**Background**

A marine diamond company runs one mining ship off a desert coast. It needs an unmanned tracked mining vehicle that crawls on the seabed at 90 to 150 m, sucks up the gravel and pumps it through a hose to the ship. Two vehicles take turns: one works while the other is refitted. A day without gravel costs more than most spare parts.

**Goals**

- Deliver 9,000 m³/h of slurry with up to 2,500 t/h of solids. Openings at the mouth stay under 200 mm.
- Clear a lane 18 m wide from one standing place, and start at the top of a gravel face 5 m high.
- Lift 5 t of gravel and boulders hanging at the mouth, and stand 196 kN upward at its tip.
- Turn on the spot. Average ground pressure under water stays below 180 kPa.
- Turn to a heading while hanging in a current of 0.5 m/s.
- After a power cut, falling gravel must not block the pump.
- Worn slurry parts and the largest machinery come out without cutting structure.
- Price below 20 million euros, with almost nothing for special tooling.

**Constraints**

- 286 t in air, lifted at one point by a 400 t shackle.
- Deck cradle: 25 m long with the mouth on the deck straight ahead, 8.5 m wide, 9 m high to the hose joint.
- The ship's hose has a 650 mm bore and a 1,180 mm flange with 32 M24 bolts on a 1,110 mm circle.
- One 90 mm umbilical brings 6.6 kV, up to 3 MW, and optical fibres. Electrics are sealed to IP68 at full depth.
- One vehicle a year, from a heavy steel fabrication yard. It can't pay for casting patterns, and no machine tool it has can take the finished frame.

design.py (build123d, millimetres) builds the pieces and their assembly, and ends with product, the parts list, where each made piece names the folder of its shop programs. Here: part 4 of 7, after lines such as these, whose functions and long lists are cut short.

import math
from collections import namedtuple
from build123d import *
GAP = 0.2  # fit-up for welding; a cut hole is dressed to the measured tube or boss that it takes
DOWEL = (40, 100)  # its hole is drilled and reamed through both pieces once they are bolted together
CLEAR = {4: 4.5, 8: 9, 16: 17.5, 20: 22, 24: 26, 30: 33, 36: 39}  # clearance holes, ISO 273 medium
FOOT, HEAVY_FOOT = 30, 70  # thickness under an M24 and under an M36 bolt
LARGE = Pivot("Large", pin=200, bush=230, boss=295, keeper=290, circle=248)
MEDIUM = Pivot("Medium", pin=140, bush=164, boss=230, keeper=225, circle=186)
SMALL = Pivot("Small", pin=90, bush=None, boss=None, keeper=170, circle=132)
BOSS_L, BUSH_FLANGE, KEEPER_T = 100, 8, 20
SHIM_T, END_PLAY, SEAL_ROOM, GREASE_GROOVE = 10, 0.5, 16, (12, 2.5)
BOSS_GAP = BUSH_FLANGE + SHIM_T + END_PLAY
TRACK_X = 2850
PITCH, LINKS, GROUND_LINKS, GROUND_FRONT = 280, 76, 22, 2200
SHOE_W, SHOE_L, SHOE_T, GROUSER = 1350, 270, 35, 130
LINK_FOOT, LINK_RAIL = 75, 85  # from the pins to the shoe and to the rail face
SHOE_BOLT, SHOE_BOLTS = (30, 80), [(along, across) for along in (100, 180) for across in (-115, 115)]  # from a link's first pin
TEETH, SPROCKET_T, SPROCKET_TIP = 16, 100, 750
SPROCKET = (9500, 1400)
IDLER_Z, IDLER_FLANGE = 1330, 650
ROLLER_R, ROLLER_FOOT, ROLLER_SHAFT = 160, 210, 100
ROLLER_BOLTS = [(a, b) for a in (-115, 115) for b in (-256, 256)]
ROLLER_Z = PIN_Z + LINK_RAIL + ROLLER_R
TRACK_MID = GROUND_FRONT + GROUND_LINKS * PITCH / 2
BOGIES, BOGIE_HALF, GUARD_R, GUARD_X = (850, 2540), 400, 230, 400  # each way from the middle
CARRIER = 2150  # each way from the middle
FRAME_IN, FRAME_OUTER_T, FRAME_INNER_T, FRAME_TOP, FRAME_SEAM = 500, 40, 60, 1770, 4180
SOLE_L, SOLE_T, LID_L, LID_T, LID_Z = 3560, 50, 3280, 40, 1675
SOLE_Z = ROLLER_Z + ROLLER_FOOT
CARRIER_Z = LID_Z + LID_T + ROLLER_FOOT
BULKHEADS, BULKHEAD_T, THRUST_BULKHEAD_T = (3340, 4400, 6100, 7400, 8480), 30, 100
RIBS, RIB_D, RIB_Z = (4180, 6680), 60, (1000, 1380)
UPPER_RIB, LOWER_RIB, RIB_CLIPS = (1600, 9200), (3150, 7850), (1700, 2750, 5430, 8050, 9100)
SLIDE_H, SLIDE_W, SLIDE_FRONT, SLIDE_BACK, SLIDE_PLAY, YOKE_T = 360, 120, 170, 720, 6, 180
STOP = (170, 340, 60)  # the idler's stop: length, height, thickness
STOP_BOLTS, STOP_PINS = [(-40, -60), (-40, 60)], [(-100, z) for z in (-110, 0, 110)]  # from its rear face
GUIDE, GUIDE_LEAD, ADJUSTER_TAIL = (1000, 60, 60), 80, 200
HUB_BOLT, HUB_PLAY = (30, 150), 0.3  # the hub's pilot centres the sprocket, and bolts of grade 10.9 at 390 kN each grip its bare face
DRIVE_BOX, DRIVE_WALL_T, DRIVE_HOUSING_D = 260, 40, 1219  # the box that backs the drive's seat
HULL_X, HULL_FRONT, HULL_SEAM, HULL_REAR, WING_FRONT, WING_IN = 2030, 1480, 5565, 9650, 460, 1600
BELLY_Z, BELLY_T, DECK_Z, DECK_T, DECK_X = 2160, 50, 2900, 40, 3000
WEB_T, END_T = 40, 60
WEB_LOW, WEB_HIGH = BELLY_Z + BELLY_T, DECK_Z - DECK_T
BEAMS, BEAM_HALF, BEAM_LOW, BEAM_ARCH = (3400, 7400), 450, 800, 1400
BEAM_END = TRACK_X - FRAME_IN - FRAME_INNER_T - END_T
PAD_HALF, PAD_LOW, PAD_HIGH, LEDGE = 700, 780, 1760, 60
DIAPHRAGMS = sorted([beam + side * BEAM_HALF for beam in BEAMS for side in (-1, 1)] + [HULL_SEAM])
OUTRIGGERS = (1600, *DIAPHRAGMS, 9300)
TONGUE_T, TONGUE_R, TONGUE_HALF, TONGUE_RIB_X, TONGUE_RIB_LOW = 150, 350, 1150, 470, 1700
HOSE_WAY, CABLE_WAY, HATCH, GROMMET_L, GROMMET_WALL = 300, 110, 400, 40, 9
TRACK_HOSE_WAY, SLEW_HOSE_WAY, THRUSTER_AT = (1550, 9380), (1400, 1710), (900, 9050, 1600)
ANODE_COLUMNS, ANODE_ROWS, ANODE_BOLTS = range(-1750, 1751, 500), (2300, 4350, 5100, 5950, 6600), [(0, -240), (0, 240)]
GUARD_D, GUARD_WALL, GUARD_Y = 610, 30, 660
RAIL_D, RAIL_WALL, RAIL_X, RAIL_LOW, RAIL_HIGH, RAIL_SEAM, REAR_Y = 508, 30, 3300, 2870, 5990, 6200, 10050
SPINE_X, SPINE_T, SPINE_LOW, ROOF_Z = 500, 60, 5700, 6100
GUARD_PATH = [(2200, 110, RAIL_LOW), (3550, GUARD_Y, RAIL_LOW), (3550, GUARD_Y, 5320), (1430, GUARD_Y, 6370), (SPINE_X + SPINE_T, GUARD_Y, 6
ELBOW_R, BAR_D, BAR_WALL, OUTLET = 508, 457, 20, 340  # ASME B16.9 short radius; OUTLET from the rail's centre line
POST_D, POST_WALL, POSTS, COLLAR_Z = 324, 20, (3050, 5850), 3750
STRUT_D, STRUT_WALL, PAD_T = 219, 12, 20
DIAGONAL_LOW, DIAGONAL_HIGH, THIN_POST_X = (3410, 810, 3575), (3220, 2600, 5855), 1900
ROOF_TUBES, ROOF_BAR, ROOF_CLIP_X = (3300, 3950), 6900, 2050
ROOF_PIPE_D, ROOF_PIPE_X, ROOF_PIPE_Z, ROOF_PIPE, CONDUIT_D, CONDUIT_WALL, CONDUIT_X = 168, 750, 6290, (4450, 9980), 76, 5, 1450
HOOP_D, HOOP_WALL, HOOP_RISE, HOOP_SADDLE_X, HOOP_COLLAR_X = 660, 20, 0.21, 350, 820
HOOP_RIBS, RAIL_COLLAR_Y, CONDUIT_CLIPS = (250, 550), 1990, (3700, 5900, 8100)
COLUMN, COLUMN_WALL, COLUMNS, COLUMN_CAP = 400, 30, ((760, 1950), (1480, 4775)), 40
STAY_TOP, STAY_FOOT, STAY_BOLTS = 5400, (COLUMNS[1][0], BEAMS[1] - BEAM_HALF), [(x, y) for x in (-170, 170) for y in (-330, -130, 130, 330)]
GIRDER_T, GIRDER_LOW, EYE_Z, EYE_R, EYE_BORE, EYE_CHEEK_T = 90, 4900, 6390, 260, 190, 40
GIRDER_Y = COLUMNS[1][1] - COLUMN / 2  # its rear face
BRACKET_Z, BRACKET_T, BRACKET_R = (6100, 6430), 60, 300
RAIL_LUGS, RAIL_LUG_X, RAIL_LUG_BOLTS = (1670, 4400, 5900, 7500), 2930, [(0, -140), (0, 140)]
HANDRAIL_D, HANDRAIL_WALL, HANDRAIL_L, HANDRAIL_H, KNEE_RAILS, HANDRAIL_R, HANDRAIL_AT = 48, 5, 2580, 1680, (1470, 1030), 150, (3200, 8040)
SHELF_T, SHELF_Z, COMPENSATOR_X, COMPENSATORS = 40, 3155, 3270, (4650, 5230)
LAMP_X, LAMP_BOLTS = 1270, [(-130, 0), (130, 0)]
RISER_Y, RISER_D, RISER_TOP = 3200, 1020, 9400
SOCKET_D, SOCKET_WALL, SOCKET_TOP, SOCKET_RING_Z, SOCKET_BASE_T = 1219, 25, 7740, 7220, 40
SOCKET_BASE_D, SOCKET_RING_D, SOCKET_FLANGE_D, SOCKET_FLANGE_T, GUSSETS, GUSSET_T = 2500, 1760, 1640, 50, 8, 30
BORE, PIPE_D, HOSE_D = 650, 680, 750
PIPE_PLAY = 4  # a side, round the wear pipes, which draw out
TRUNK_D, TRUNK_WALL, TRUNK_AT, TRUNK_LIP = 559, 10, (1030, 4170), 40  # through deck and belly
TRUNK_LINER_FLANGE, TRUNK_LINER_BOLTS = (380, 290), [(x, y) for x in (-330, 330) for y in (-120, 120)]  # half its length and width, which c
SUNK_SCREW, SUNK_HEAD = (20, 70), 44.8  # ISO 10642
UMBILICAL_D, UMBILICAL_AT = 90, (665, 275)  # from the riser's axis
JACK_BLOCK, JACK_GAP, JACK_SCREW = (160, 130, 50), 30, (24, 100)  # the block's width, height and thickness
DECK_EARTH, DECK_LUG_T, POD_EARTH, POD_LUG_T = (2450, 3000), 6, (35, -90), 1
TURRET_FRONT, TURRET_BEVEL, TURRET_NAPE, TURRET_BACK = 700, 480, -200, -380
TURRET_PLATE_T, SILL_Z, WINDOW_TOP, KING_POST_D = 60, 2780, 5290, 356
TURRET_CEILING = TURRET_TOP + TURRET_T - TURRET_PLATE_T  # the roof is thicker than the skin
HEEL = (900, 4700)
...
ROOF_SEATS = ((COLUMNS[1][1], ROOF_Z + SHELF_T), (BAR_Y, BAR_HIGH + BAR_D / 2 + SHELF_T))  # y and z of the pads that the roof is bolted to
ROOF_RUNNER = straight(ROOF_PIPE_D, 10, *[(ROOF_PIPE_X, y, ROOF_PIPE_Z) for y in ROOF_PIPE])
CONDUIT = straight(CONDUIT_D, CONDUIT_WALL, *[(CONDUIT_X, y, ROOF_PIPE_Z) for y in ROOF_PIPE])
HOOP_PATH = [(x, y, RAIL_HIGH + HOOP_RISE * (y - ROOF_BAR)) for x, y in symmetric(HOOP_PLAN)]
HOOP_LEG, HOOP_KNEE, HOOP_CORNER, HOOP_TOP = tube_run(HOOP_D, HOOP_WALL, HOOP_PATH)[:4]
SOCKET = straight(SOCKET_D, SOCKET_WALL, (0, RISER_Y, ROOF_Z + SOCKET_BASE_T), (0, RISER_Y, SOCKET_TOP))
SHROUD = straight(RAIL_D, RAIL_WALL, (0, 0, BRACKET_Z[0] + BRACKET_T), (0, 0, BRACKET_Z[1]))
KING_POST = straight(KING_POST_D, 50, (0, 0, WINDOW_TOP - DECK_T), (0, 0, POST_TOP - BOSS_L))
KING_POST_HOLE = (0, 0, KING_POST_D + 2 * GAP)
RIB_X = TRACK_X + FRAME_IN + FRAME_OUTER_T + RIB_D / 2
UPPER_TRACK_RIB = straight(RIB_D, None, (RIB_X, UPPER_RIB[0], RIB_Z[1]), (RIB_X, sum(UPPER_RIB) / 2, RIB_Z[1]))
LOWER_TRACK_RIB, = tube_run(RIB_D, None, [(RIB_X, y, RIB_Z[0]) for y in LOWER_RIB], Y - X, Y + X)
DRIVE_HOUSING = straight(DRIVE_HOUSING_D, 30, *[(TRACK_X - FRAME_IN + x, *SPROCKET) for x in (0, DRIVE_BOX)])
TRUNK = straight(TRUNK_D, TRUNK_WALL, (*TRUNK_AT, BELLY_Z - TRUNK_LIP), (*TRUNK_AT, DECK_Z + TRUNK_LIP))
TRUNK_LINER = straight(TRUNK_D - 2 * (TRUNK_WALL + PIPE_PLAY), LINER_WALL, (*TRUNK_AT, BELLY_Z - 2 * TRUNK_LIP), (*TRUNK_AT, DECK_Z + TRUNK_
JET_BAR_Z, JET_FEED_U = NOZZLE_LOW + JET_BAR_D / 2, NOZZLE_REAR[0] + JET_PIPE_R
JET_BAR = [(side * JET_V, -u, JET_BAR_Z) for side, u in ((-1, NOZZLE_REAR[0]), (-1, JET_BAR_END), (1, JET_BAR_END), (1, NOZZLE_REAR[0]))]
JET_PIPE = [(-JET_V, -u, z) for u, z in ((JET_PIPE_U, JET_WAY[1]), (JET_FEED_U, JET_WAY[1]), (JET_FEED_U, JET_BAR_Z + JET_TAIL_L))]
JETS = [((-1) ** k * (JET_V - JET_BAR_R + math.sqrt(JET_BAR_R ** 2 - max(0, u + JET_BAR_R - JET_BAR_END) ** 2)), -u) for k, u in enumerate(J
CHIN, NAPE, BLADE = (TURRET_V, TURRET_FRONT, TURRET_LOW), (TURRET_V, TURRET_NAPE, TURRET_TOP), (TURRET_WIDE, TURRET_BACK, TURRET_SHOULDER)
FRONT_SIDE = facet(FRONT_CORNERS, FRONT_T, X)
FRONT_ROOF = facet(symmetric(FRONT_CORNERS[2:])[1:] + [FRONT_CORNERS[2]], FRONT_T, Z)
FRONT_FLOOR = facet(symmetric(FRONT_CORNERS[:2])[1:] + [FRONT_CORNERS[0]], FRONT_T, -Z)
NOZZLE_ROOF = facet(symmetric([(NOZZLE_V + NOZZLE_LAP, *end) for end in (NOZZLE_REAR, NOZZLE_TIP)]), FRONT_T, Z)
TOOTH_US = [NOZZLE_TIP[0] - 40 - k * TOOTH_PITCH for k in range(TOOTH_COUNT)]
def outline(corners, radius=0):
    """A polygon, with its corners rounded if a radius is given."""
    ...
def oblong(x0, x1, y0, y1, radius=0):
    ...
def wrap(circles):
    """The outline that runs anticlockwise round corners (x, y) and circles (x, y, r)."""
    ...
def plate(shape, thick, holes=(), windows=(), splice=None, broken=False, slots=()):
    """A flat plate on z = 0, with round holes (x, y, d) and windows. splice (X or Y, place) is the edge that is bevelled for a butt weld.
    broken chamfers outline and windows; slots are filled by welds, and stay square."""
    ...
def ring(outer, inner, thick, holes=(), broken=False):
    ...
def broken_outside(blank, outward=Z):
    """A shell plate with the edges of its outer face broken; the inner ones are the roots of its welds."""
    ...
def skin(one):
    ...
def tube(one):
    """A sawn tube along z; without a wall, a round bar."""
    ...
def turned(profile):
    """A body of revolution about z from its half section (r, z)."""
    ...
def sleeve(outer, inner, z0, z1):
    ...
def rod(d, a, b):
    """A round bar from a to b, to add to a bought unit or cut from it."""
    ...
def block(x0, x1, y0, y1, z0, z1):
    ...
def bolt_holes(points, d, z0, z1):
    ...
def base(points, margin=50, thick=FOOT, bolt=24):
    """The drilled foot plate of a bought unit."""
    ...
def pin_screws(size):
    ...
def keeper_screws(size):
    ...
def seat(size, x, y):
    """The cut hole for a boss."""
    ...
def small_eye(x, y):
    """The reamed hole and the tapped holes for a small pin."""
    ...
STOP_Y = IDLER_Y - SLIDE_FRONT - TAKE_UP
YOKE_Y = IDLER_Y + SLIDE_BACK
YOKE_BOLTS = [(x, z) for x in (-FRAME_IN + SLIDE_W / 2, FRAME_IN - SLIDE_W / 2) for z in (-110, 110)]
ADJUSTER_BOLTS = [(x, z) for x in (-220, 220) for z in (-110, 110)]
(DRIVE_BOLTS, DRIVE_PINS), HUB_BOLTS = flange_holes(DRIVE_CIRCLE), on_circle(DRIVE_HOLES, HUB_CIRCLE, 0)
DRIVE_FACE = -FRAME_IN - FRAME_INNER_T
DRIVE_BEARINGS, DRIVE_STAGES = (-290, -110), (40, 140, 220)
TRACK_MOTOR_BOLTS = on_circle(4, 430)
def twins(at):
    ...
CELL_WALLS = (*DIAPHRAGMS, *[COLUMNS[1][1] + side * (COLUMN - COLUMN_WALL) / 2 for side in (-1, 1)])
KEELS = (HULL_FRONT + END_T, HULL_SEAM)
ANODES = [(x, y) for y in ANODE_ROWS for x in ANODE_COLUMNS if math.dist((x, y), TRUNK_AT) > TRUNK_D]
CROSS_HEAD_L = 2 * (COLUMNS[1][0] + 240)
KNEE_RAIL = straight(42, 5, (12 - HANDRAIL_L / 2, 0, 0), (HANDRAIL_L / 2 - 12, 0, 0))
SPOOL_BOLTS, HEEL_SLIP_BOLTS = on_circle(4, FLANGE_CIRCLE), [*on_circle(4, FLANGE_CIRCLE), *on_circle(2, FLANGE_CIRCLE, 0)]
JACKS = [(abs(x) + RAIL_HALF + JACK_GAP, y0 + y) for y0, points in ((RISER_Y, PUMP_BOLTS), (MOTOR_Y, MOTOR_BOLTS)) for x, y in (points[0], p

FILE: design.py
def make_turret_cheek():
    nape = between(NAPE[:0:-1], BLADE[:0:-1], TURRET_CEILING)
    corners = [(TURRET_BACK, SILL_Z), (TURRET_FRONT, SILL_Z), (TURRET_FRONT, HEEL[1] - 800), (*HEEL, 260), (TURRET_FRONT, HEEL[1] + 480), (TURRET_FRONT, TURRET_CEILING), (nape, TURRET_CEILING), BLADE[1:]]
    throat = wrap([(TURRET_BACK, THROAT_Z[0]), THROAT, (TURRET_BACK, THROAT_Z[1]), (2 * TURRET_BACK, THROAT[1])])
    return plate(wrap(corners), CHEEK_T, [seat(LARGE, *HEEL), CHEEK_GREASE_WAY], [throat], broken=True)


def make_turret_lintel():
    return plate(oblong(-CHEEK_V, CHEEK_V, -TURRET_FRONT, 300), DECK_T, [KING_POST_HOLE, *[(x, y, 24) for _, x in ANODE_BOLTS for y in LINTEL_ANODES], (*LINTEL_BOND, 16)])


def make_lintel_web():
    return plate(oblong(-CHEEK_V, CHEEK_V, WINDOW_TOP + DECK_T, TURRET_CEILING), TURRET_PLATE_T)


def make_heel_lug():
    """Hangs from the lintel inside the boom, and with the cheek makes a fork for the heel pin. It is bored in line without a boss, which leaves the suction hose room"""
    neck, tail = (TURRET_FRONT, HEEL[1] + 340), LINTEL_WEBS[0]
    with BuildSketch() as lug:
        add(wrap([(tail, WINDOW_TOP - 90), (*HEEL, HEEL_LUG_R), neck]))
        add(outline([(tail, WINDOW_TOP - 90), neck, (TURRET_FRONT, WINDOW_TOP), (tail, WINDOW_TOP)]))
    return plate(lug.sketch, LUG_T, [(*HEEL, LARGE.pin)])


def make_luff_base_lug():
    """Stands over both foot webs."""
    with BuildSketch() as lug:  # the toe stays under the lowered cylinder's barrel
        add(wrap([(FOOT_WEBS[0] - 10, SILL_Z), (FOOT_WEBS[1], SILL_Z), (*LUFF_BASE, 215)]))
        add(oblong(LUFF_BASE[0], FOOT_WEBS[1] + TURRET_PLATE_T, SILL_Z, SILL_Z + 100))
    return plate(lug.sketch, LUG_T, [seat(LARGE, *LUFF_BASE)], broken=True)


def make_pad_eye():
    return plate(wrap([(-85, 0), (85, 0), (0, 55, 50)]), FOOT, [(0, 55, 36)], broken=True)


def make_grease_block():
    with BuildPart() as part:
        add(base(GREASE_BLOCK_BOLTS, 40))
        add(block(-65, 65, -40, 40, FOOT, GREASE_BLOCK_H))
    return part.part


def make_king_post():
    """One tube through roof and lintel, which take the upper kingpin's pull as a couple. It is welded to both faces of each while the turret's front and back are still open."""
    return tube(KING_POST)


# ==== Boom ====
def boom_keel(s):
    return between(*BOOM_KEEL, s)


def make_boom_root_side():
    shape = wrap([(0, 0, BOOM_TOP), (BOOM_KEEL[0][0], BOOM_KEEL[0][1] + 150, 150), (BOOM_SEAM, boom_keel(BOOM_SEAM)), (BOOM_SEAM, BOOM_TOP)])
    return plate(shape, BOOM_T, [seat(LARGE, 0, 0), *small_eye(*ACCUMULATOR_AT)], [wrap(BOOM_WINDOWS[0])], (X, BOOM_SEAM), broken=True)


def make_boom_nose_side():
    s = PITCH_BASE[0]
    shape = wrap([(BOOM_SEAM, boom_keel(BOOM_SEAM)), (*TIP, TIP_R), (s + 420, BOOM_TOP), (*PITCH_BASE, 135), (s - 330, BOOM_TOP), (BOOM_SEAM, BOOM_TOP)])
    return plate(shape, BOOM_T, [seat(MEDIUM, *TIP), *small_eye(*PITCH_BASE)], [outline(corners, 50) for corners in BOOM_WINDOWS[1:]], (X, BOOM_SEAM), broken=True)


def boom_deck(span, holes=(), thick=BOOM_DECK_T):
    return plate(oblong(-BOOM_V, BOOM_V, -span[1], -span[0]), thick, holes, broken=True)


def make_boom_deck():
    return boom_deck(BOOM_DECK, [(*BOOM_BOND, 16)])


SENSOR_BOLTS = [(0, -190), (0, 190)]
SENSOR_WAY = (0, 2950, CABLE_WAY)


def make_boom_platform():
    return boom_deck(BOOM_PLATFORM, [*[hole for v, s in (SONAR_AT, BEACON_AT) for hole in sized(shifted(SENSOR_BOLTS, v, -s), 24)], (SENSOR_WAY[0], -SENSOR_WAY[1], SENSOR_WAY[2])])


def make_boom_nose_deck():
    return boom_deck(BOOM_NOSE)


def make_platform_rib():
    return plate(outline([(0, 0), (560, 0), (500, 90), (60, 90)]), PAD_T, broken=True)


BOOM_FRAME_HOLES = [(0, BOOM_PIPE_N, PIPE_D + 2 * PIPE_PLAY), *twins(BOOM_HOSE_WAY)]


def make_luff_frame():
    return plate(oblong(-BOOM_V, BOOM_V, -925, BOOM_TOP - BOOM_DECK_T), LUG_T, [*BOOM_FRAME_HOLES, *sized(twins((ACCUMULATOR_V, ACCUMULATOR_AT[1])), CLEAR[36]), *sized(shifted(HEEL_SLIP_BOLTS, 0, BOOM_PIPE_N), 24)], broken=True)


def make_boom_frame():
    """Carries the boom pipe's flange; braces and hoses pass over its shoulders. The lower hole floods the cell between the thrust plates."""
    shape = outline(symmetric([(BOOM_V, THRUST_PLATES[1]), (BOOM_V, 120), (390, 120), (260, 290)]))
    return plate(shape, FOOT, [BOOM_FRAME_HOLES[0], (0, (sum(THRUST_PLATES) + THRUST_PLATE_T) / 2, 150), *sized(shifted(SPOOL_BOLTS, 0, BOOM_PIPE_N), CLEAR[24])], broken=True)


def make_nose_frame():
    return plate(oblong(-BOOM_V, BOOM_V, -790, 0), LUG_T, [NOSE_WAY], broken=True)


def make_luff_eye_lug():
    return plate(wrap([(*LUFF_EYE, 210), (LUFF_FRAME, LUFF_EYE[1] - 220), (LUFF_FRAME, LUFF_EYE[1] + 175)]), LUG_T, [seat(LARGE, *LUFF_EYE)], broken=True)


def make_luff_thrust_plate():
    """Takes the luff cylinders' thrust from the frame out to the boom's sides."""
    return boom_deck((LUFF_FRAME + LUG_T, BOOM_FRAME), [hole for at in twins(KEEL_ANODE) for hole in sized(shifted(ANODE_BOLTS, *at), 24)], THRUST_PLATE_T)


def make_pitch_frame():
    """Bridges the hose, under the pitch cylinders' lugs."""
    return plate(oblong(-BOOM_V, BOOM_V, 0, BOOM_TOP - BOOM_DECK_T), PITCH_FRAME_T, [NOSE_WAY, *twins((BOOM_HOSE_WAY[0], JET_HOSE_N, CABLE_WAY))])


def make_nose_floor():
    """Braces the boom's nose against the sweep's side load. Its front corners run out along the sides in ground toes."""
    holes = [*[(0, -s, HOSE_WAY) for s in (6650, 7100)], *[hole for at in twins(NOSE_ANODE) for hole in sized(shifted(ANODE_BOLTS, *at), 24)], (*NOSE_BOND, 16)]
    bight = oblong(TOE - BOOM_V, BOOM_V - TOE, -NOSE_FLOOR_END - 2 * FLOOR_TOE_R, FLOOR_TOE_R - NOSE_FLOOR_END, FLOOR_TOE_R)
    return plate(oblong(-BOOM_V, BOOM_V, -NOSE_FLOOR_END, -NOSE_FRAME - LUG_T), NOSE_FLOOR_T, holes, [bight], broken=True)


def cross_brace(start, end, thick):
    """An X cut from one plate, from corner to corner of a bay. Its feet flare out along sides and decks, where they are welded with full penetration and ground smooth."""
    half, edge = (end - start) / 2, BOOM_V - TOE
    slant = math.atan(BOOM_V / half)
    crotch, fork = BRACE_W / 2 / math.cos(slant), BRACE_W / 2 / math.sin(slant)
    reach, spread = (edge - crotch) / math.tan(slant), (half - TOE - fork) * math.tan(slant)
    toe, end_toe = reach - BRACE_R / math.tan(slant / 2) - TOE, spread - BRACE_R / math.tan(math.pi / 4 - slant / 2) - TOE
    with BuildSketch() as brace:
        Rectangle(2 * BOOM_V, 2 * half)
        with PolarLocations(0, 2):
            add(outline([(crotch, 0), (edge, -reach), (edge, reach)], BRACE_R), mode=Mode.SUBTRACT)
            add(oblong(edge - TOE, BOOM_V, -toe, toe), mode=Mode.SUBTRACT)
            add(outline([(0, fork), (spread, half - TOE), (-spread, half - TOE)], BRACE_R), mode=Mode.SUBTRACT)
            add(oblong(-end_toe, end_toe, half - 2 * TOE, half), mode=Mode.SUBTRACT)
    return plate(brace.sketch, thick, broken=True)


BRACES = {"Root brace": (BOOM_DECK[1], BOOM_PLATFORM[0], BRACE_T), "Top brace": (BOOM_PLATFORM[1], BOOM_NOSE[0], BRACE_T), "Keel brace": (BOOM_FRAME + FOOT, NOSE_FRAME, KEEL_BRACE_T)}


def make_root_brace():
    return cross_brace(*BRACES["Root brace"])


def make_top_brace():
    return cross_brace(*BRACES["Top brace"])


def make_keel_brace():
    return cross_brace(*BRACES["Keel brace"])


def make_pitch_base_lug():
    with BuildSketch() as lug:  # the toe stays under the cylinder's barrel
        add(wrap([(PITCH_FRAMES[0], BOOM_TOP), (PITCH_BASE[0] + 90, BOOM_TOP), (*PITCH_BASE, 100)]))
        add(oblong(PITCH_BASE[0], PITCH_FRAMES[1] + LUG_T, BOOM_TOP, BOOM_TOP + 45))
    return plate(lug.sketch, LUG_T, [(*PITCH_BASE, SMALL.pin)], broken=True)


def make_accumulator():
    """Steadies the supply of the forward valve pack, ahead of its valves, so that the boom stands on oil alone; z runs from its eye along the boom."""
    length = LUFF_FRAME - ACCUMULATOR_AT[0]
    with BuildPart() as part:
        add(turned([(0, 70), (40, 70), (40, 180), (70, 200), (70, 950), (55, 950), (55, 1650), (70, 1650), (70, 1850), (40, 1900), (40, length), (18, length), (18, length - 60), (0, length - 60)]))
        add(rod(170, (-50, 0, 0), (50, 0, 0)))
        add(rod(SMALL.pin + 0.2, (-50, 0, 0), (50, 0, 0)), mode=Mode.SUBTRACT)
    return part.part


def make_sonar():
    with BuildPart() as part:
        add(base(SENSOR_BOLTS))
        add(block(-45, 45, -110, 110, FOOT, 150))
        with Locations(Pos(0, 0, 300) * Rot(70, 0, 0)):
            add(turned([(0, -150), (170, -150), (205, -110), (205, 110), (180, 150), (135, 150), (125, 120), (60, 120), (45, 150), (0, 150)]))
    return part.part


def make_beacon():
    with BuildPart() as part:
        add(base(SENSOR_BOLTS))
        add([rod(130, (-230, 0, 85), (230, 0, 85)), block(-45, 45, -50, 50, FOOT, 85)])
    return part.part


# ==== Front section and nozzle ====
FRONT_FRAME_U = FRONT_REAR[0] - FRONT_FRAME_T
TIP_LUG_V = BOOM_V + BOOM_T / 2 + BOSS_L + BOSS_GAP - LUG_T / 2
PIPE_HOLE = (0, FRONT_AXIS, PIPE_D + 2 * GAP)


def make_front_side():
    return skin(FRONT_SIDE)


def make_front_rim():
    """A raised wear strip round the side's edges."""
    with BuildSketch() as outer:
        add(outline(FRONT_SIDE.corners))
        offset(amount=-PAD_T, kind=Kind.INTERSECTION)
    with BuildSketch() as inner:
        add(outer.sketch)
        offset(amount=-FRONT_RIM_W, kind=Kind.INTERSECTION)
        fillet(inner.vertices(), PAD_T)
    return plate(outer.sketch, PAD_T, windows=[inner.sketch], broken=True)


def pierced_skin(one, u, z, d):
    at = Plane(one.place.place).to_local_coords(Vector(0, -u, z))
    return broken_outside(plate(outline(one.corners), one.thick, [(at.X, at.Y, d)]))


def make_front_roof():
    """Its rear edge is scalloped for the hose, which rises there as the nozzle is pitched up."""
    u, d = ROOF_SCALLOP
    return pierced_skin(FRONT_ROOF, u, front_top(u), d)


def make_front_floor():
    """The hole drains the section."""
    return pierced_skin(FRONT_FLOOR, FRONT_DRAIN[0], FRONT_LOW, FRONT_DRAIN[1])


def make_front_frame():
    _, half, top = FRONT_REAR
    wide = TIP_LUG_V + LUG_T + 10
    shape = outline(symmetric([(wide, FRONT_LOW - 45), (wide, 540), (half + 45, 700), (half + 45, top + 40)]))
    return plate(shape, FRONT_FRAME_T, [(*FRONT_BOND, 16)], [oblong(-450, 450, FRONT_LOW + 5, 2 * top, 150)], broken=True)


def make_front_plate():
    _, half, top = FRONT_NOSE
    return plate(oblong(-half, half, FRONT_LOW, top), FRONT_PLATE_T, [PIPE_HOLE, JET_WAY])


def make_front_bulkhead():
    u = FRONT_BULKHEAD_U + FRONT_PLATE_T
    holes = [(0, FRONT_AXIS, PIPE_D + 2 * PIPE_PLAY), JET_WAY, *sized(shifted(CUFF_BOLTS, 0, FRONT_AXIS), 24)]
    return plate(oblong(-front_half(u), front_half(u), FRONT_LOW, front_top(u)), FRONT_PLATE_T, holes)


def make_tip_lug():
    return plate(wrap([(TIP_U, TIP_Z, 185), (FRONT_FRAME_U, FRONT_LOW - 25), (FRONT_FRAME_U, 520)]), LUG_T, [seat(MEDIUM, TIP_U, TIP_Z)], broken=True)


def on_roof(u, rise=0):
    return u, front_top(u) + FRONT_T * math.hypot(1, (FRONT_REAR[2] - FRONT_NOSE[2]) / (FRONT_NOSE[0] - FRONT_REAR[0])) + rise


def make_roof_fin():
    rear, front = FIN_US
    return plate(outline([on_roof(rear), on_roof(front), on_roof(front - 20, FIN_H), on_roof(rear, FIN_H / 2)]), PAD_T, broken=True)


def make_pitch_rod_lug():
    rear, front = PITCH_EYE[0] - 720, PITCH_EYE[0] + 330
    with BuildSketch() as lug:  # the tail stays under the closed cylinder's barrel
        add(wrap([on_roof(PITCH_EYE[0] - 125), on_roof(front), (*PITCH_EYE, 115)]))
        add(outline([on_roof(rear), on_roof(PITCH_EYE[0]), on_roof(PITCH_EYE[0], 150), on_roof(rear, 40)]))
    return plate(lug.sketch, LUG_T, small_eye(*PITCH_EYE), broken=True)


def make_nozzle_side():
    teeth = [p for u in TOOTH_US[::-1] for p in ((u - 45, NOZZLE_LOW), (u - 20, TOOTH_Z), (u + 20, TOOTH_Z), (min(u + 45, NOZZLE_TIP[0]), NOZZLE_LOW))]
    return plate(outline([(NOZZLE_REAR[0], NOZZLE_LOW), *teeth, NOZZLE_TIP, NOZZLE_REAR]), FRONT_T, broken=True)


def make_nozzle_roof():
    return broken_outside(skin(NOZZLE_ROOF))


def make_nozzle_back():
    return plate(oblong(-NOZZLE_V - 35, NOZZLE_V + 35, NOZZLE_LOW - 30, NOZZLE_REAR[1] + 30, 20), NOZZLE_BACK_T, [PIPE_HOLE, (*JET_WAY[:2], JET_PIPE_D + 2 * GAP)], broken=True)


def make_neck_ring():
    return ring(NECK_RING_D, PIPE_D + 2 * GAP, FOOT, broken=True)


def make_nozzle_front():
    half = NOZZLE_V + NOZZLE_LAP
    return broken_outside(plate(oblong(-half, half, NOZZLE_LOW - 40, NOZZLE_TIP[1]), FRONT_T))


def make_grille_bar():
    """With the runners it leaves openings of 180 x 162 mm at most."""
    return plate(oblong(-NOZZLE_V, NOZZLE_V, TOOTH_Z + 30, NOZZLE_LOW), FOOT, broken=True)


def make_grille_runner():
    return plate(oblong(NOZZLE_REAR[0], JET_BAR_END - JET_BAR_D / 2 - WELD_ROOM, NOZZLE_LOW, NOZZLE_LOW + 80), PAD_T, broken=True)


def bent_tube(d, wall, path, radius):
    with BuildPart() as part:
        with BuildLine():
            FilletPolyline(*path, radius=radius)
        with BuildSketch(Plane(path[0], z_dir=Vector(path[1]) - Vector(path[0]))):
            Circle(d / 2)
            Circle(d / 2 - wall, mode=Mode.SUBTRACT)
        sweep()
    return part.part


def make_jet_pipe():
    """Takes the jet water down a corner of the nozzle's chamber, where the gravel would cut a hose."""
    return bent_tube(JET_PIPE_D, JET_PIPE_WALL, JET_PIPE, JET_PIPE_R)


def make_jet_hose_tail():
    return sleeve(JET_HOSE_D, JET_BORE, 0, JET_TAIL_L)


def make_jet_outlet():
    """Its saddle lies on a bar along x."""
    with BuildPart() as part:
        add(sleeve(JET_HOSE_D, JET_BORE, 0, JET_TAIL_L))
        add(rod(JET_BAR_D + 2 * GAP, (-50, 0, 0), (50, 0, 0)), mode=Mode.SUBTRACT)
    return part.part


def make_jet_bar():
    """A U round the mouth, closed by the nozzle's back. The jets stand on its two legs by turns, each at its own radius, so that a sweep loosens the whole lane."""
    with BuildPart() as part:
        add(bent_tube(JET_BAR_D, JET_BAR_WALL, JET_BAR, JET_BAR_R))
        add([*bolt_holes(JETS, 16, JET_BAR_Z - JET_BAR_D, JET_BAR_Z), *bolt_holes([(-JET_V, -JET_FEED_U)], JET_BORE, JET_BAR_Z, JET_BAR_Z + JET_BAR_D)], mode=Mode.SUBTRACT)
    return part.part


def make_jet_insert():
    return turned([(4.5, -14), (8, -14), (8, 0), (13, 0), (13, 12), (7, 26), (2.5, 26)])


# ==== Cylinders; x runs along each from its own eye, and y along its pin ====
def ram_front(ram):
    return ram.neck + ram.base + ram.piston + ram.stroke + ram.gland


def ram_eye(ram):
    outer, width = ram.bearing
    with BuildPart() as part:
        with BuildSketch(Plane.XZ):
            add(wrap([(0, 0, ram.eye / 2), (ram.neck + 5, -ram.rod / 2.5), (ram.neck + 5, ram.rod / 2.5)]))
            Circle(outer / 2 - 4, mode=Mode.SUBTRACT)
        extrude(amount=ram.width / 2, both=True)
        add(rod(outer, (0, -width / 2, 0), (0, width / 2, 0)), mode=Mode.SUBTRACT)
    return part.part


def eye_bearing(ram):
    """A sealed stainless spherical bearing that slides on PTFE fabric and takes no grease. Ring, ball, seals and spacers are drawn as one"""
    (outer, width), r = ram.bearing, ram.pin / 2
    half = [(ram.width / 2, r + 0.05), (ram.width / 2, r + 8), (0.65 * width, r + 8), (width / 2, outer / 2 - 6), (width / 2, outer / 2)]
    return turned([(r, z) for z, r in symmetric(half)])


def make_slew_eye_bearing():
    return eye_bearing(SLEW_RAM)


def make_luff_eye_bearing():
    return eye_bearing(LUFF_RAM)


def make_pitch_eye_bearing():
    return eye_bearing(PITCH_RAM)


def ram_ports(ram):
    return ram.neck + ram.base + 40, ram_front(ram) - ram.gland - 40


def barrel(ram):
    front, r = ram_front(ram), ram.tube / 2
    with BuildPart() as part:
        add(turned([(0, ram.neck), (r - 15, ram.neck), (r, ram.neck + 15), (r, front - ram.gland), (r + 10, front - ram.gland), (r + 10, front - 10), (r, front), (ram.rod / 2 + 0.1, front),
                    (ram.rod / 2 + 0.1, front - ram.gland), (ram.bore / 2, front - ram.gland), (ram.bore / 2, ram.neck + ram.base), (0, ram.neck + ram.base)]).rotate(Axis.Y, 90))
        add(ram_eye(ram))
        add(block(ram_ports(ram)[0], ram_ports(ram)[0] + 180, -50, 50, ram.bore / 2 + 5, r + 50))  # load-holding valve and transducer plug
        add([rod(24, (ram_ports(ram)[0] + 170, 0, r + 20), (ram_ports(ram)[1], 0, r + 20)), rod(44, (ram_ports(ram)[1], 0, r - 10), (ram_ports(ram)[1], 0, r + 40))])  # pipe to the rod side
    return part.part


def piston_rod(ram):
    end = ram.closed - ram.neck - ram.base
    with BuildPart() as part:
        add(turned([(0, ram.neck), (ram.rod / 2, ram.neck), (ram.rod / 2, end - ram.piston), (ram.bore / 2 - 0.1, end - ram.piston), (ram.bore / 2 - 0.1, end), (0, end)]).rotate(Axis.Y, 90))
        add(ram_eye(ram))
    return part.part


def make_slew_barrel():
    return barrel(SLEW_RAM)


def make_slew_rod():
    return piston_rod(SLEW_RAM)


def make_luff_barrel():
    return barrel(LUFF_RAM)


def make_luff_rod():
    return piston_rod(LUFF_RAM)


def make_pitch_barrel():
    band = ram_front(PITCH_RAM) - PITCH_BAND[0]
    with BuildPart() as part:
        add(barrel(PITCH_RAM))
        add(sleeve(PITCH_RAM.tube + 30, PITCH_RAM.bore + 10, band, band + PITCH_BAND[1]).rotate(Axis.Y, 90))
    return part.part


def make_pitch_rod():
    return piston_rod(PITCH_RAM)


# ==== Bolts and screws ====
HEX_HEADS = {24: (36, 15), 30: (46, 18.7), 36: (55, 22.5)}  # ISO 4017: across flats, height
COARSE = {4: 0.7, 8: 1.25, 16: 2, 20: 2.5, 24: 3, 30: 3.5, 36: 4}
BOLTS = [(24, 60), (24, 80), (24, 100), (24, 300), SHOE_BOLT, (30, 100), HUB_BOLT, (30, 220), (36, 110), (36, 170)]
SCREWS = [(4, 10), (8, 45), (16, 45)]


def make_bolt(d, length):
    flats, high = HEX_HEADS[d]
    with BuildPart() as part:
        with BuildSketch():
            RegularPolygon(flats / 2, 6, major_radius=False)
        extrude(amount=high)
        Cylinder(d / 2, length, align=MAX)
    return part.part


def make_dowel():
    with BuildPart() as part:
        Cylinder(DOWEL[0] / 2, DOWEL[1], align=MAX)
        chamfer(part.edges().filter_by(GeomType.CIRCLE), 2)
    return part.part


def make_screw(d, length):
    """ISO 4762."""
    with BuildPart() as part:
        Cylinder({4: 7, 8: 13, 16: 24}[d] / 2, d, align=MIN)
        Cylinder(d / 2, length, align=MAX)
        with BuildSketch(Plane.XY.offset(d)):
            RegularPolygon({4: 3, 8: 6, 16: 14}[d] / 2, 6, major_radius=False)
        extrude(amount=-d / 2, mode=Mode.SUBTRACT)
    return part.part


def make_countersunk_screw():
    """ISO 10642; its head's top lies on z = 0."""
    (d, length), r = SUNK_SCREW, SUNK_HEAD / 2
    with BuildPart() as part:
        add(turned([(0, 0), (d, 0), (d, d - r), (d / 2, d / 2 - r), (d / 2, -length), (0, -length)]))
        with BuildSketch():
            RegularPolygon(6, 6, major_radius=False)
        extrude(amount=-6, mode=Mode.SUBTRACT)
    return part.part


# ==== Where each copy stands, in the order of assembly ====
AT, BODIES, WELDMENTS, JOINS, JOINTS, LOOPS, STOPS = {}, {"chassis": []}, [], [], [], [], []


def flipped(v):
    return Vector(-v.X, v.Y, v.Z)


def twin(place):
    """The same piece on the other side of the machine: a plate is turned over, any other piece is its own image in its xz plane."""
    if isinstance(place, Flat):
        plane = Plane(place.place)
        return Flat(Location(Plane(flipped(plane.origin + plane.z_dir * place.thick), x_dir=flipped(plane.x_dir), z_dir=-flipped(plane.z_dir))), place.thick)
    plane = Plane(place)
    return Location(Plane(flipped(plane.origin), x_dir=flipped(plane.x_dir), z_dir=flipped(plane.z_dir)))


def level(z, thick, x=0, y=0, turn=0):
    return Flat(Pos(x, y, z) * Rot(0, 0, turn), thick)


def lengthwise(x, thick, y=0, z=0):
    """A plate drawn in (y, z), from x outward."""
    return Flat(Location(Plane((x, y, z), x_dir=Y, z_dir=X)), thick)


def forward(v, thick):
    """A plate drawn in (u, z) or (s, n), from v outward."""
    return Flat(Location(Plane((v + thick, 0, 0), x_dir=-Y, z_dir=-X)), thick)


def across(y, thick, x=0, z=0):
    """A plate drawn in (x, z), from y forward."""
    return Flat(Location(Plane((x, y, z), x_dir=X, z_dir=-Y)), thick)


def axle(at, way):
    return Location(Plane(at, x_dir=Y if abs(way.X) > 0.9 else X, z_dir=way))


class Job:
    """An assembly that is built aside. Places and ways are in its frame; with other_side it is the twin of what is written."""

    def __init__(self, name, body="chassis", frame=Location(), other_side=False):
        self.name, self.body, self.frame, self.other_side, self.steps, self.welded = name, body, frame, other_side, [], []
        WELDMENTS.append(self.welded)

    def point(self, at):
        return (self.frame * Pos(flipped(Vector(at)) if self.other_side else at)).position

    def way(self, way):
        return self.point(way) - self.point((0, 0, 0))

    def copy(self, piece, place, body=None):
        place = twin(place) if self.other_side else place
        AT.setdefault(piece, []).append(self.frame * (place.place if isinstance(place, Flat) else place))
        BODIES.setdefault(body or self.body, []).append(f"{piece}-{len(AT[piece])}")
        return BODIES[body or self.body][-1]

    def step(self, names, way, travel):
        """way is where it comes from, or a list of moves from its place outward."""
        numbers = lambda v: [round(a, 5) for a in self.way(v)]
        move = {"path": [numbers(v) for v in way]} if isinstance(way, list) else {"from": numbers(way.normalized()), "travel": travel}
        self.steps.append({"put": names, **(move if self.steps else {})})
        return names

    def put(self, piece, place, way=Z, travel=1500, body=None):
        return self.step([self.copy(piece, place, body)], way, travel)[0]

    def unit(self, parts, way=Z, travel=1500):
        """The parts (piece, place, body) of one bought unit."""
        return self.step([self.copy(*part) for part in parts], way, travel)

    def weld(self, piece, place, way=Z, travel=1500):
        """Put in and arc welded to the welded pieces of this job that it meets."""
        self.welded.append(self.put(piece, place, way, travel))
        return self.welded[-1]

    def weld_pair(self, piece, place, way=Z, travel=1500):
        return [self.weld(piece, place, way, travel), self.weld(piece, twin(place), flipped(way), travel)]

    def fasten(self, size, face, points, z=0, lift=0, path=None, singly=False):
        """Bolts or screws whose heads bear at z over face. They come in along their axes from lift further out, or along a path; singly where they stand round something."""
        piece = f"{'Bolt' if size in BOLTS else 'Screw'} M{size[0]}x{size[1]}"
        names = [self.copy(piece, face * Pos(x, y, z)) for x, y in points]
        for some in [[name] for name in names] if singly else [names]:
            self.step(some, path or Plane(face).z_dir, size[1] + 10 + lift)

    def bolt_down(self, piece, place, points, travel=3000, **way):
        name = self.put(piece, place, Plane(place).z_dir, travel)
        self.fasten((24, 60), place, points, FOOT, **way)
        return name

    def keep(self, size, face, path=None):
        self.put(f"{size.name} keeper", face, path or Plane(face).z_dir, 100)
        self.fasten((16, 45), face, [*keeper_screws(size), *pin_screws(size)], KEEPER_T, path=path)

    def pin(self, piece, size, face, path=None):
        self.put(piece, face, path or Plane(face).z_dir)
        self.keep(size, face, path)

    def bush(self, size, boss, face, open_tail=False):
        """A bush pressed into its boss, with its shim and seals."""
        way = Plane(face).z_dir
        bush = self.put(f"{size} bush", face, way, BOSS_L + 20)
        self.put(f"{size} shim", face * Pos(0, 0, BUSH_FLANGE), way, 30)
        JOINS.extend([[bush, boss, "press"], [self.put(f"{size} flange seal", face, way, 30), bush, "press"]])
        if open_tail:  # shimmed at both ends, so that both sides of the boom share the sweep's thrust
            self.put(f"{size} tail shim", face * Pos(0, 0, -BOSS_L - BUSH_FLANGE - SHIM_T), -way, 30)
            JOINS.append([self.put(f"{size} tail seal", face * Pos(0, 0, -BOSS_L) * Rot(180, 0, 0), -way, 30), bush, "press"])

    def dowel(self, into, face, points, z):
        """Dowels that are driven in until their ends lie at z over face."""
        JOINS.extend([self.put("Dowel", face * Pos(x, y, z), Plane(face).z_dir, DOWEL[1] + 10), into, "press"] for x, y in points)

    def bond(self, face, path=None):
        self.put("Deck earth lug", face, path or Plane(face).z_dir, 60)
        self.fasten((16, 45), face, [(0, 0)], DECK_LUG_T, path=path)

    def line(self, piece, wall, face):
        JOINS.append([self.put(piece, face, Plane(face).z_dir, GROMMET_L + 20), wall, "glue"])

    def take(self, job, way=Z, travel=3000):
        self.steps.append({"group": job.name, "steps": job.steps})
        self.step(["@" + job.name], way, travel)

    def view(self, body, frame=None, other_side=False):
        """The same list of steps, for pieces of another body or side."""
        other = Job(self.name, body, self.frame if frame is None else frame, other_side)
        other.steps = self.steps
        return other

    def hinge(self, name, on, at, axis, span=None):
        JOINTS.append({"name": name, "type": "hinge", "on": on, "moves": name, "at": list(self.point(at)), "axis": list(self.way(axis) * (-1 if self.other_side else 1)), **({"range": list(span)} if span else {})})


SIDES = (("left", False), ("right", True))

def build_chassis():
    job = Job("hull")
    job.weld("Front belly", level(BELLY_Z, BELLY_T))
    job.weld("Rear belly", level(BELLY_Z, BELLY_T))
    for y in KEELS:
        job.weld("Keel", lengthwise(-WEB_T / 2, WEB_T, y))
    for y in CELL_WALLS:
        job.weld_pair("Diaphragm", across(y + WEB_T / 2, WEB_T))
    for side in (-1, 1):
        job.weld_pair("Anchor web", lengthwise(SLEW_ANCHOR[0] + side * 200 - WEB_T / 2, WEB_T, DIAPHRAGMS[0] + WEB_T / 2))
    for z in (SLEW_Z - SLEW_RAM.width / 2 - 5, SLEW_Z + SLEW_RAM.width / 2 + 5 + BOSS_L):
        job.weld_pair("Anchor lug", level(z - (BOSS_L + LUG_T) / 2, LUG_T, *SLEW_ANCHOR))
        job.weld_pair("Medium boss", axle((*SLEW_ANCHOR, z), Z))
    for y in (HULL_FRONT + END_T, HULL_REAR):
        job.weld("End plate", across(y, END_T))
    job.weld_pair("Front web", lengthwise(HULL_X, WEB_T))
    job.weld_pair("Rear web", lengthwise(HULL_X, WEB_T))
    job.weld("Tongue", level(WEB_LOW, TONGUE_T), -Y)
    boss = job.weld("Large bush boss", axle((0, 0, TONGUE_Z - SHIM_T), Z))
    for y in OUTRIGGERS:
        job.weld_pair("Outrigger", across(y + WEB_T / 2, WEB_T), X)
    job.weld("Front deck", level(WEB_HIGH, DECK_T))
    job.weld("Rear deck", level(WEB_HIGH, DECK_T))
    trunk = job.weld("Dump trunk", TRUNK.place)
    for x, y in JACKS:
        job.weld_pair("Jack block", lengthwise(x, JACK_BLOCK[2], y, DECK_Z), Z, 200)
    for y in BEAMS:
        for side in (-1, 1):
            job.weld("Beam web", across(y + side * BEAM_HALF + WEB_T / 2, WEB_T), -Z)
        job.weld("Beam flange", Pos(0, y, 0), -Z)
        job.weld_pair("Beam pad", lengthwise(BEAM_END, END_T, y), X)
    job.weld_pair("Tongue rib", lengthwise(TONGUE_RIB_X, END_T), -Z)
    job.bush("Large", boss, axle((0, 0, TONGUE_Z - SHIM_T), Z))
    for at in twins(TRACK_HOSE_WAY):
        job.line("Large grommet", "Rear belly-1", axle((*at, BELLY_Z), -Z))
    for deck, way in (("Front deck-1", SLEW_HOSE_WAY), ("Rear deck-1", TRACK_HOSE_WAY)):
        for at in twins(way):
            job.line("Large grommet", deck, Pos(*at, DECK_Z))
    job.line("Trunk grommet", trunk, Pos(*TRUNK_AT, DECK_Z + TRUNK_LIP))
    liner, face = Job("trunk liner"), axle((*TRUNK_AT, BELLY_Z - TRUNK_LIP), -Z)
    liner.weld("Trunk liner", TRUNK_LINER.place)
    liner.weld("Trunk liner flange", face, -Z, 100)
    job.take(liner, -Z, 1000)
    job.fasten((24, 100), face, TRUNK_LINER_BOLTS, FOOT)
    for x, y in ANODES:
        job.bolt_down("Anode", axle((x, y, BELLY_Z), -Z), ANODE_BOLTS, 400)
    return job


TONGUE_Z = WEB_LOW + TONGUE_T
ROLLER_YS = sorted(TRACK_MID + way * (bogie + side * BOGIE_HALF) for way in (-1, 1) for bogie in BOGIES for side in (-1, 1))
TRACK_PARTS = {}


def build_track(side, other_side):
    job = Job(f"{side} track", other_side=other_side)
    inner, outer = TRACK_X - FRAME_IN - FRAME_INNER_T, TRACK_X + FRAME_IN
    wheel = lambda y, z, turn=0: Flat(lengthwise(TRACK_X, 0, y, z).place * Rot(0, 0, turn), 0)
    for turn in (90, -90):
        job.weld("Sole plate", level(SOLE_Z, SOLE_T, TRACK_X, TRACK_MID, turn))
    inner_nose = job.weld("Inner front plate", lengthwise(inner, FRAME_INNER_T))
    drive_seat = job.weld("Inner rear plate", lengthwise(inner, FRAME_INNER_T))
    job.weld("Thrust bulkhead", across(BULKHEADS[0] + THRUST_BULKHEAD_T, THRUST_BULKHEAD_T, TRACK_X))
    for y in BULKHEADS[1:-1]:
        job.weld("Track bulkhead", across(y + BULKHEAD_T, BULKHEAD_T, TRACK_X))
    job.weld("Drive housing", DRIVE_HOUSING.place, X)
    for z in (2 * SPROCKET[1] - LID_Z - LID_T, LID_Z):
        job.weld("Drive rib", level(z, LID_T, TRACK_X - FRAME_IN), X)
    job.weld("Drive wall", lengthwise(TRACK_X - FRAME_IN + DRIVE_BOX, DRIVE_WALL_T), X)
    job.weld("Tail bulkhead", across(BULKHEADS[-1] + BULKHEAD_T, BULKHEAD_T, TRACK_X))
    outer_nose = job.weld("Outer front plate", lengthwise(outer, FRAME_OUTER_T))
    job.weld("Outer rear plate", lengthwise(outer, FRAME_OUTER_T))
    for x in (-1, 1):
        for z in (-1, 1):
            job.weld("Idler guide", axle((TRACK_X + x * (FRAME_IN - GUIDE[1] / 2), STOP_Y - GUIDE_LEAD, IDLER_Z + z * (SLIDE_H + GUIDE[2]) / 2 + SLIDE_PLAY * (z > 0)), Y), -Y)
    for turn in (90, -90):
        job.weld("Lid plate", level(LID_Z, LID_T, TRACK_X, TRACK_MID, turn))
    for y in BEAMS:
        job.weld("Ledge", axle((inner - LEDGE / 2, y - PAD_HALF, PAD_LOW - LEDGE / 2), Y), -X)
    for y in sorted(TRACK_MID + way * bogie for way in (-1, 1) for bogie in BOGIES):
        for x in (-GUARD_X - FOOT, GUARD_X):
            job.weld("Roller guard", lengthwise(TRACK_X + x, FOOT, y, ROLLER_Z), -Z)
    for y in (0, UPPER_TRACK_RIB.length):
        job.weld("Upper track rib", Pos(0, y, 0) * UPPER_TRACK_RIB.place, X)
    job.weld("Lower track rib", LOWER_TRACK_RIB.place, X)
    for y in RIBS:
        job.weld("Upright rib", across(y + 25, 50, outer + FRAME_OUTER_T), X)
    for y in RIB_CLIPS:
        job.weld("Rib clip", across(y + FOOT / 2, FOOT, RIB_X, RIB_Z[1]), X)

    rollers = [(y, ROLLER_Z, 0) for y in ROLLER_YS] + [(TRACK_MID + way * CARRIER, CARRIER_Z, 180) for way in (-1, 1)]
    for k, (y, z, turn) in enumerate(rollers, 1):
        name, place = f"{side} roller {k}", wheel(y, z, turn)
        job.unit([("Roller shaft", place), ("Roller shell", place, name)], Z if turn else -Z, 700)
        job.fasten((24, 60), place.place * Rot(90, 0, 0), ROLLER_BOLTS, FOOT - ROLLER_FOOT)
        job.hinge(name, "chassis", (TRACK_X, y, z), X)

    drive, hub, track, motor = Location(Plane((TRACK_X, *SPROCKET), x_dir=Z, z_dir=X)), wheel(*SPROCKET, SPROCKET_TURN).place, f"{side} track", f"{side} track motor"
    bearings = [drive * Pos(0, 0, DRIVE_BEARINGS[0]), drive * Pos(0, 0, DRIVE_BEARINGS[1] + 80) * Rot(180, 0, 0)]
    names = job.unit([("Drive spindle", drive), ("Drive hub", hub, track), ("Track motor", drive), ("Track motor rotor", drive, motor), ("Drive brake", drive), ("Drive face seal", drive),
                      *[part for at in bearings for part in (("Drive bearing cone", at), ("Drive bearing cup", at, track))]], -X)
    job.fasten((30, 100), drive * Rot(180, 0, 0), DRIVE_BOLTS, 50 - DRIVE_FACE)
    job.dowel(drive_seat, drive * Rot(180, 0, 0), DRIVE_PINS, 50 - DRIVE_FACE)
    job.fasten((24, 60), drive * Rot(180, 0, 0), TRACK_MOTOR_BOLTS, 50 - DRIVE_FACE + FOOT)
    JOINS.extend([bearing_ring, names[k % 2], "press"] for k, bearing_ring in enumerate(names[6:]))
    turning = job.view(track, other_side=other_side)
    sprocket = turning.put("Sprocket", Flat(hub * Pos(0, 0, -SPROCKET_T / 2), SPROCKET_T), [X * 435, Y * 1800])
    turning.fasten(HUB_BOLT, hub, HUB_BOLTS, SPROCKET_T / 2, lift=40, singly=True)
    job.hinge(track, "chassis", (TRACK_X, *SPROCKET), X)
    job.hinge(motor, "chassis", (TRACK_X, *SPROCKET), X)

    idler = Job(f"{side} idler group", other_side=other_side)
    idler_wheel = idler.unit([("Idler shaft", wheel(IDLER_Y, IDLER_Z)), ("Idler wheel", wheel(IDLER_Y, IDLER_Z), f"{side} idler")])[1]
    yoke = axle((TRACK_X, YOKE_Y, IDLER_Z), Y)
    idler.put("Idler yoke", yoke, Y)
    idler.fasten((30, 220), yoke, YOKE_BOLTS, YOKE_T)
    idler.bolt_down("Track adjuster", yoke * Pos(0, 0, YOKE_T), ADJUSTER_BOLTS, 500)
    job.take(idler, -Y)
    job.hinge(f"{side} idler", "chassis", (TRACK_X, IDLER_Y, IDLER_Z), X)
    for nose, thick, turn, bolt in ((outer_nose, FRAME_OUTER_T, 0, (24, 80)), (inner_nose, FRAME_INNER_T, 180, (24, 100))):
        wall = wheel(STOP_Y, IDLER_Z).place * Rot(turn, 0, 0) * Pos(0, 0, FRAME_IN)
        job.put("Idler stop", wall * Pos(0, 0, -STOP[2]), -Y, 600)
        job.fasten(bolt, wall, STOP_BOLTS, thick)
        job.dowel(nose, wall, STOP_PINS, DOWEL[1] - STOP[2])

    chain = job.copy("Track chain", wheel(0, 0))
    job.steps.append({"put": [chain], "in_place": "wound"})
    for link in LINK_PLACES:
        face = wheel(0, 0).place * link * Pos(0, -LINK_FOOT, 0)
        job.put("Shoe", Flat(face * Pos((PITCH - SHOE_L) / 2, 0, 0) * Rot(180, 0, 0), 0), -Plane(face).y_dir, 300)
        job.fasten(SHOE_BOLT, face * Rot(90, 0, 0), SHOE_BOLTS, SHOE_T)
    TRACK_PARTS[side] = dict(spindle=names[0], hub=names[1], motor=names[2], rotor=names[3], sprocket=sprocket, idler=idler_wheel, chain=chain)
    return job


def line_conduits(job, conduits):
    for name in conduits:
        place = AT["Conduit"][int(name.rpartition("-")[2]) - 1]
        for end in (Rot(180, 0, 0), Pos(0, 0, CONDUIT.length)):
            job.line("Conduit grommet", name, place * end)


def build_guard():
    job = Job("guard frame")
    elbow = lambda z, up: Location(Plane((RAIL_X, REAR_Y - ELBOW_R, z - up * ELBOW_R), x_dir=Y + Z * up, z_dir=-X))
    job.weld("Rear bar", REAR_BAR.place)
    job.weld_pair("Corner elbow", elbow(RAIL_LOW, -1), X)
    job.weld_pair("Rear rail", REAR_RAIL.place)
    job.weld_pair("Bottom rail", BOTTOM_RAIL.place)
    job.weld_pair("Rail collar", across(RAIL_COLLAR_Y, 50, RAIL_X, RAIL_LOW), -Y, 300)
    job.weld_pair("Rear post", REAR_POST.place)
    job.weld_pair("Corner elbow", elbow(RAIL_HIGH, 1))
    job.weld("Rear bar", Pos(0, 0, BAR_HIGH - BAR_LOW) * REAR_BAR.place)
    job.weld_pair("Rear rail", Pos(0, 0, RAIL_HIGH - RAIL_LOW) * REAR_RAIL.place)
    outlet = lambda y, z, way: Location(Plane((RAIL_X, y, z), x_dir=Y, z_dir=way))
    for y in POSTS:
        job.weld_pair("Post outlet", outlet(y, RAIL_LOW, Z))
        job.weld_pair("Side post", Pos(0, y, 0) * SIDE_POST.place)
        job.weld_pair("Post collar", level(COLLAR_Z, 50, RAIL_X, y), Z, 2200)
        job.weld_pair("Post outlet", outlet(y, RAIL_HIGH, -Z))
    job.weld_pair("Top rail", TOP_RAIL.place)
    job.weld_pair("Ring corner", RING_CORNER.place)
    job.weld_pair("Ring front", RING_FRONT.place)
    job.weld("Rail end", RAIL_END.place, -Y)
    job.weld("Right rail end", twin(RAIL_END.place), -Y)
    job.weld("Left guard post", GUARD_POST.place, -Y)
    job.weld("Right guard post", twin(GUARD_POST.place), -Y)
    job.weld_pair("Guard foot", GUARD_FOOT.place, -Y)
    job.weld_pair("Guard cap", GUARD_FOOT.place * Rot(180, 0, 0), -Z)
    job.weld_pair("Guard slope", GUARD_SLOPE.place)
    job.weld_pair("Guard top", GUARD_TOP.place)
    job.weld_pair("Spine", lengthwise(SPINE_X, SPINE_T))
    job.weld("Bracket plate", level(BRACKET_Z[0], BRACKET_T))
    job.weld("Large boss", axle((0, 0, BRACKET_Z[0] + (BRACKET_T + BOSS_L) / 2), Z))
    job.weld("Kingpin shroud", SHROUD.place)
    job.weld("Bracket plate", level(BRACKET_Z[1], BRACKET_T))
    job.weld("Large boss", axle((0, 0, KINGPIN_TOP), Z))
    job.weld("Lift girder", across(GIRDER_Y, GIRDER_T))
    job.weld("Cross head", axle((-CROSS_HEAD_L / 2, COLUMNS[1][1], SPINE_LOW + COLUMN / 2), X))
    job.weld_pair("Cross head cap", lengthwise(CROSS_HEAD_L / 2, PAD_T, COLUMNS[1][1], SPINE_LOW + COLUMN / 2), X, 100)
    job.weld_pair("Column cap", level(SPINE_LOW - COLUMN_CAP, COLUMN_CAP, *COLUMNS[0]), -Z)
    for piece, at in zip(("Front column", "Rear column"), COLUMNS):
        job.weld_pair(piece, Pos(*at, DECK_Z + HEAVY_FOOT), -Z)
        job.weld_pair(f"{piece} foot", level(DECK_Z, HEAVY_FOOT, *at), -Z)
    job.weld_pair("Stay", STAY.place, Y)
    job.weld_pair("Stay foot", level(DECK_Z, HEAVY_FOOT, *STAY_FOOT), -Z)
    for _, arm, _ in ARMS:
        job.weld("Cleat arm", arm, -Z, 300)
    job.weld("Diagonal", DIAGONAL.place, Y - Z * 2, 400)
    job.weld("Right diagonal", twin(DIAGONAL.place), Y - Z * 2, 400)
    job.weld_pair("Thin post", THIN_POST.place, -Z)
    job.weld_pair("Post foot", level(DECK_Z, FOOT, THIN_POST_X, GUARD_Y), -Z)
    for y in (*ROOF_TUBES, ROOF_BAR):
        job.weld_pair("Roof outlet", outlet(y, RAIL_HIGH, -X), -X, 500)
    for y in ROOF_TUBES:
        job.weld_pair("Roof tube", Pos(0, y, 0) * ROOF_TUBE.place)
        job.weld_pair("Roof clip", Flat(lengthwise(ROOF_CLIP_X, FOOT, y, RAIL_HIGH).place * Rot(0, 0, 90), FOOT))
    job.weld_pair("Outlet flange", lengthwise(ROOF_JOINT, FOOT, ROOF_BAR, RAIL_HIGH), -X, 100)
    for y, z in ROOF_SEATS:
        job.weld("Roof pad", level(z - SHELF_T, SHELF_T, 0, y))
    job.weld("Socket base", level(ROOF_Z, SOCKET_BASE_T, 0, RISER_Y))
    for y in (GIRDER_Y - GIRDER_T, GIRDER_Y + EYE_CHEEK_T):
        job.weld("Eye cheek", across(y, EYE_CHEEK_T, 0, EYE_Z))
    job.weld("Socket", SOCKET.place)
    gussets = [Pos(0, RISER_Y, 0) * Rot(0, 0, k * 360 / GUSSETS) * across(GUSSET_T / 2, GUSSET_T).place for k in range(GUSSETS)]
    for piece, lid, z in (("Lower gusset", "Socket ring", SOCKET_RING_Z), ("Upper gusset", "Socket flange", SOCKET_TOP)):
        for k, place in enumerate(gussets):
            job.weld("Aft gusset" if (z, k) == (SOCKET_RING_Z, GUSSETS // 4) else piece, place, Z, 2000)
        if z == SOCKET_TOP:
            job.weld("Umbilical grip", Pos(UMBILICAL_AT[0], RISER_Y + UMBILICAL_AT[1], SOCKET_RING_Z + GUSSET_T))
        job.weld(lid, Pos(0, RISER_Y, z))
    for wall, z in (("Socket base-1", ROOF_Z + SOCKET_BASE_T), ("Socket flange-1", SOCKET_TOP + SOCKET_FLANGE_T)):
        job.line("Small grommet", wall, Pos(UMBILICAL_AT[0], RISER_Y + UMBILICAL_AT[1], z))
    conduits = job.weld_pair("Conduit", Pos(RAIL_X - CONDUIT_X, -1550, RAIL_HIGH + (RAIL_D + CONDUIT_D) / 2 - ROOF_PIPE_Z) * CONDUIT.place)
    for y in CONDUIT_CLIPS:
        job.weld_pair("Conduit clip", Flat(across(y, FOOT, RAIL_X, RAIL_HIGH + (RAIL_D + CONDUIT_D) / 2).place * Rot(0, 0, 90), FOOT), Z, 300)
    for place in LAMP_PLACES[:2]:
        job.weld("Lamp pad", place * Pos(0, 0, -SHELF_T))
    for y in RAIL_LUGS:
        job.weld_pair("Rail lug", level(DECK_Z, FOOT, RAIL_LUG_X, y), -X, 300)
    for y in COMPENSATORS:
        job.weld_pair("Shelf saddle", across(y + PAD_T / 2, PAD_T), Z, 300)
    job.weld_pair("Compensator shelf", level(SHELF_Z, SHELF_T, COMPENSATOR_X, sum(COMPENSATORS) / 2), X)
    sills = [Pos(side * RAIL_X, HANDRAIL_AT[1], RAIL_LOW + RAIL_D / 2) * Rot(0, 0, side * 90) for side in (1, -1)] + [Pos(side * (HANDRAIL_L / 2 + 130), BAR_Y, BAR_LOW + BAR_D / 2) for side in (1, -1)]
    for k, sill in enumerate(sills, 1):
        job.weld("Handrail sill", sill, Z, 600)
        rail = Job(f"handrail {k}", frame=sill * Pos(0, RAIL_X - HANDRAIL_AT[0], PAD_T))
        hoop = rail.weld("Handrail", Location())
        for z in KNEE_RAILS:
            rail.weld("Knee rail", Pos(0, 0, z) * KNEE_RAIL.place, -Z, HANDRAIL_H)
        job.take(rail, Z, 400)
        job.welded.append(hoop)
    for x in CROSS_CLEATS:
        face = Location(Plane((x, GIRDER_Y - GIRDER_T, CROSS_Z), x_dir=Z, z_dir=-Y))
        job.put("Cross cleat", face, -Z, 1000)
        job.fasten((24, 60), face, CLEAT_BOLTS, FOOT, path=[-Y * 200, -Z * 1000], singly=True)
    line_conduits(job, conduits)
    return job


def build_roof():
    """It unbolts, so that the dredge motor lifts out with the guard frame in place."""
    job = Job("roof")
    job.weld("Roof cross tube", ROOF_CROSS_TUBE.place)
    job.weld_pair("Roof flange", lengthwise(ROOF_JOINT - FOOT, FOOT, ROOF_BAR, RAIL_HIGH), X, 100)
    job.weld_pair("Runner support", across(ROOF_BAR + PAD_T / 2, PAD_T))
    job.weld_pair("Roof runner", ROOF_RUNNER.place, Y, 6000)
    for piece, y in (("Runner collar", 5750), ("Front runner support", ROOF_SEATS[0][0]), ("Runner collar", 7900), ("Runner collar", 8900), ("Rear runner support", BAR_Y)):
        end = ROOF_PIPE[y > ROOF_BAR]
        job.weld_pair(piece, across(y, 50, ROOF_PIPE_X, ROOF_PIPE_Z) if "collar" in piece else across(y + PAD_T / 2, PAD_T), Y * (end - y), abs(end - y) + 200)
    for y, way in ((ROOF_PIPE[0], -Y), (ROOF_PIPE[1] + PAD_T, Y)):
        job.weld_pair("Runner cap", across(y, PAD_T, ROOF_PIPE_X, ROOF_PIPE_Z), way, 100)
    conduits = job.weld_pair("Conduit", CONDUIT.place, Y, 6000)
    for y, z in ROOF_SEATS:
        job.weld("Roof sill", level(z, FOOT, 0, y), -Z)
    job.weld_pair("Hoop saddle", lengthwise(HOOP_SADDLE_X, FOOT))
    job.weld("Hoop top", HOOP_TOP.place, Y + Z * 2)
    job.weld_pair("Hoop collar", lengthwise(HOOP_COLLAR_X, FOOT, *HOOP_PATH[3][1:]), X, 500)
    job.weld_pair("Hoop leg", HOOP_LEG.place, Y + Z * HOOP_RISE)
    for piece, one in (("Hoop corner", HOOP_CORNER), ("Hoop knee", HOOP_KNEE)):
        for side, other_side in SIDES:
            bend = Job(f"{side} {piece.lower()}", other_side=other_side)
            job.welded.append(bend.weld(piece, one.place))
            for along in HOOP_RIBS:
                bend.weld("Hoop collar", one.place * Pos(0, 0, along), Plane(one.place).z_dir, 1000)
            job.take(bend, Z - Y * HOOP_RISE, 1500)
    for turn in (0, 180):
        job.weld_pair("Hoop foot", HOOP_LEG.place * Pos(0, 0, -FOOT) * Rot(0, 0, turn), -Y - Z * HOOP_RISE, 300)
    job.weld("Lamp pad", LAMP_PLACES[2] * Pos(0, 0, -SHELF_T))
    line_conduits(job, conduits)
    return job


KINGPIN_TOP = BRACKET_Z[1] + (BRACKET_T + BOSS_L) / 2
LAMP_PLACES = [Pos(x, GUARD_Y, GUARD_PATH[-1][2] + GUARD_D / 2 + SHELF_T) for x in (LAMP_X, -LAMP_X)] + [Pos(0, HOOP_PATH[3][1], HOOP_PATH[3][2] + HOOP_D / 2 + SHELF_T)]
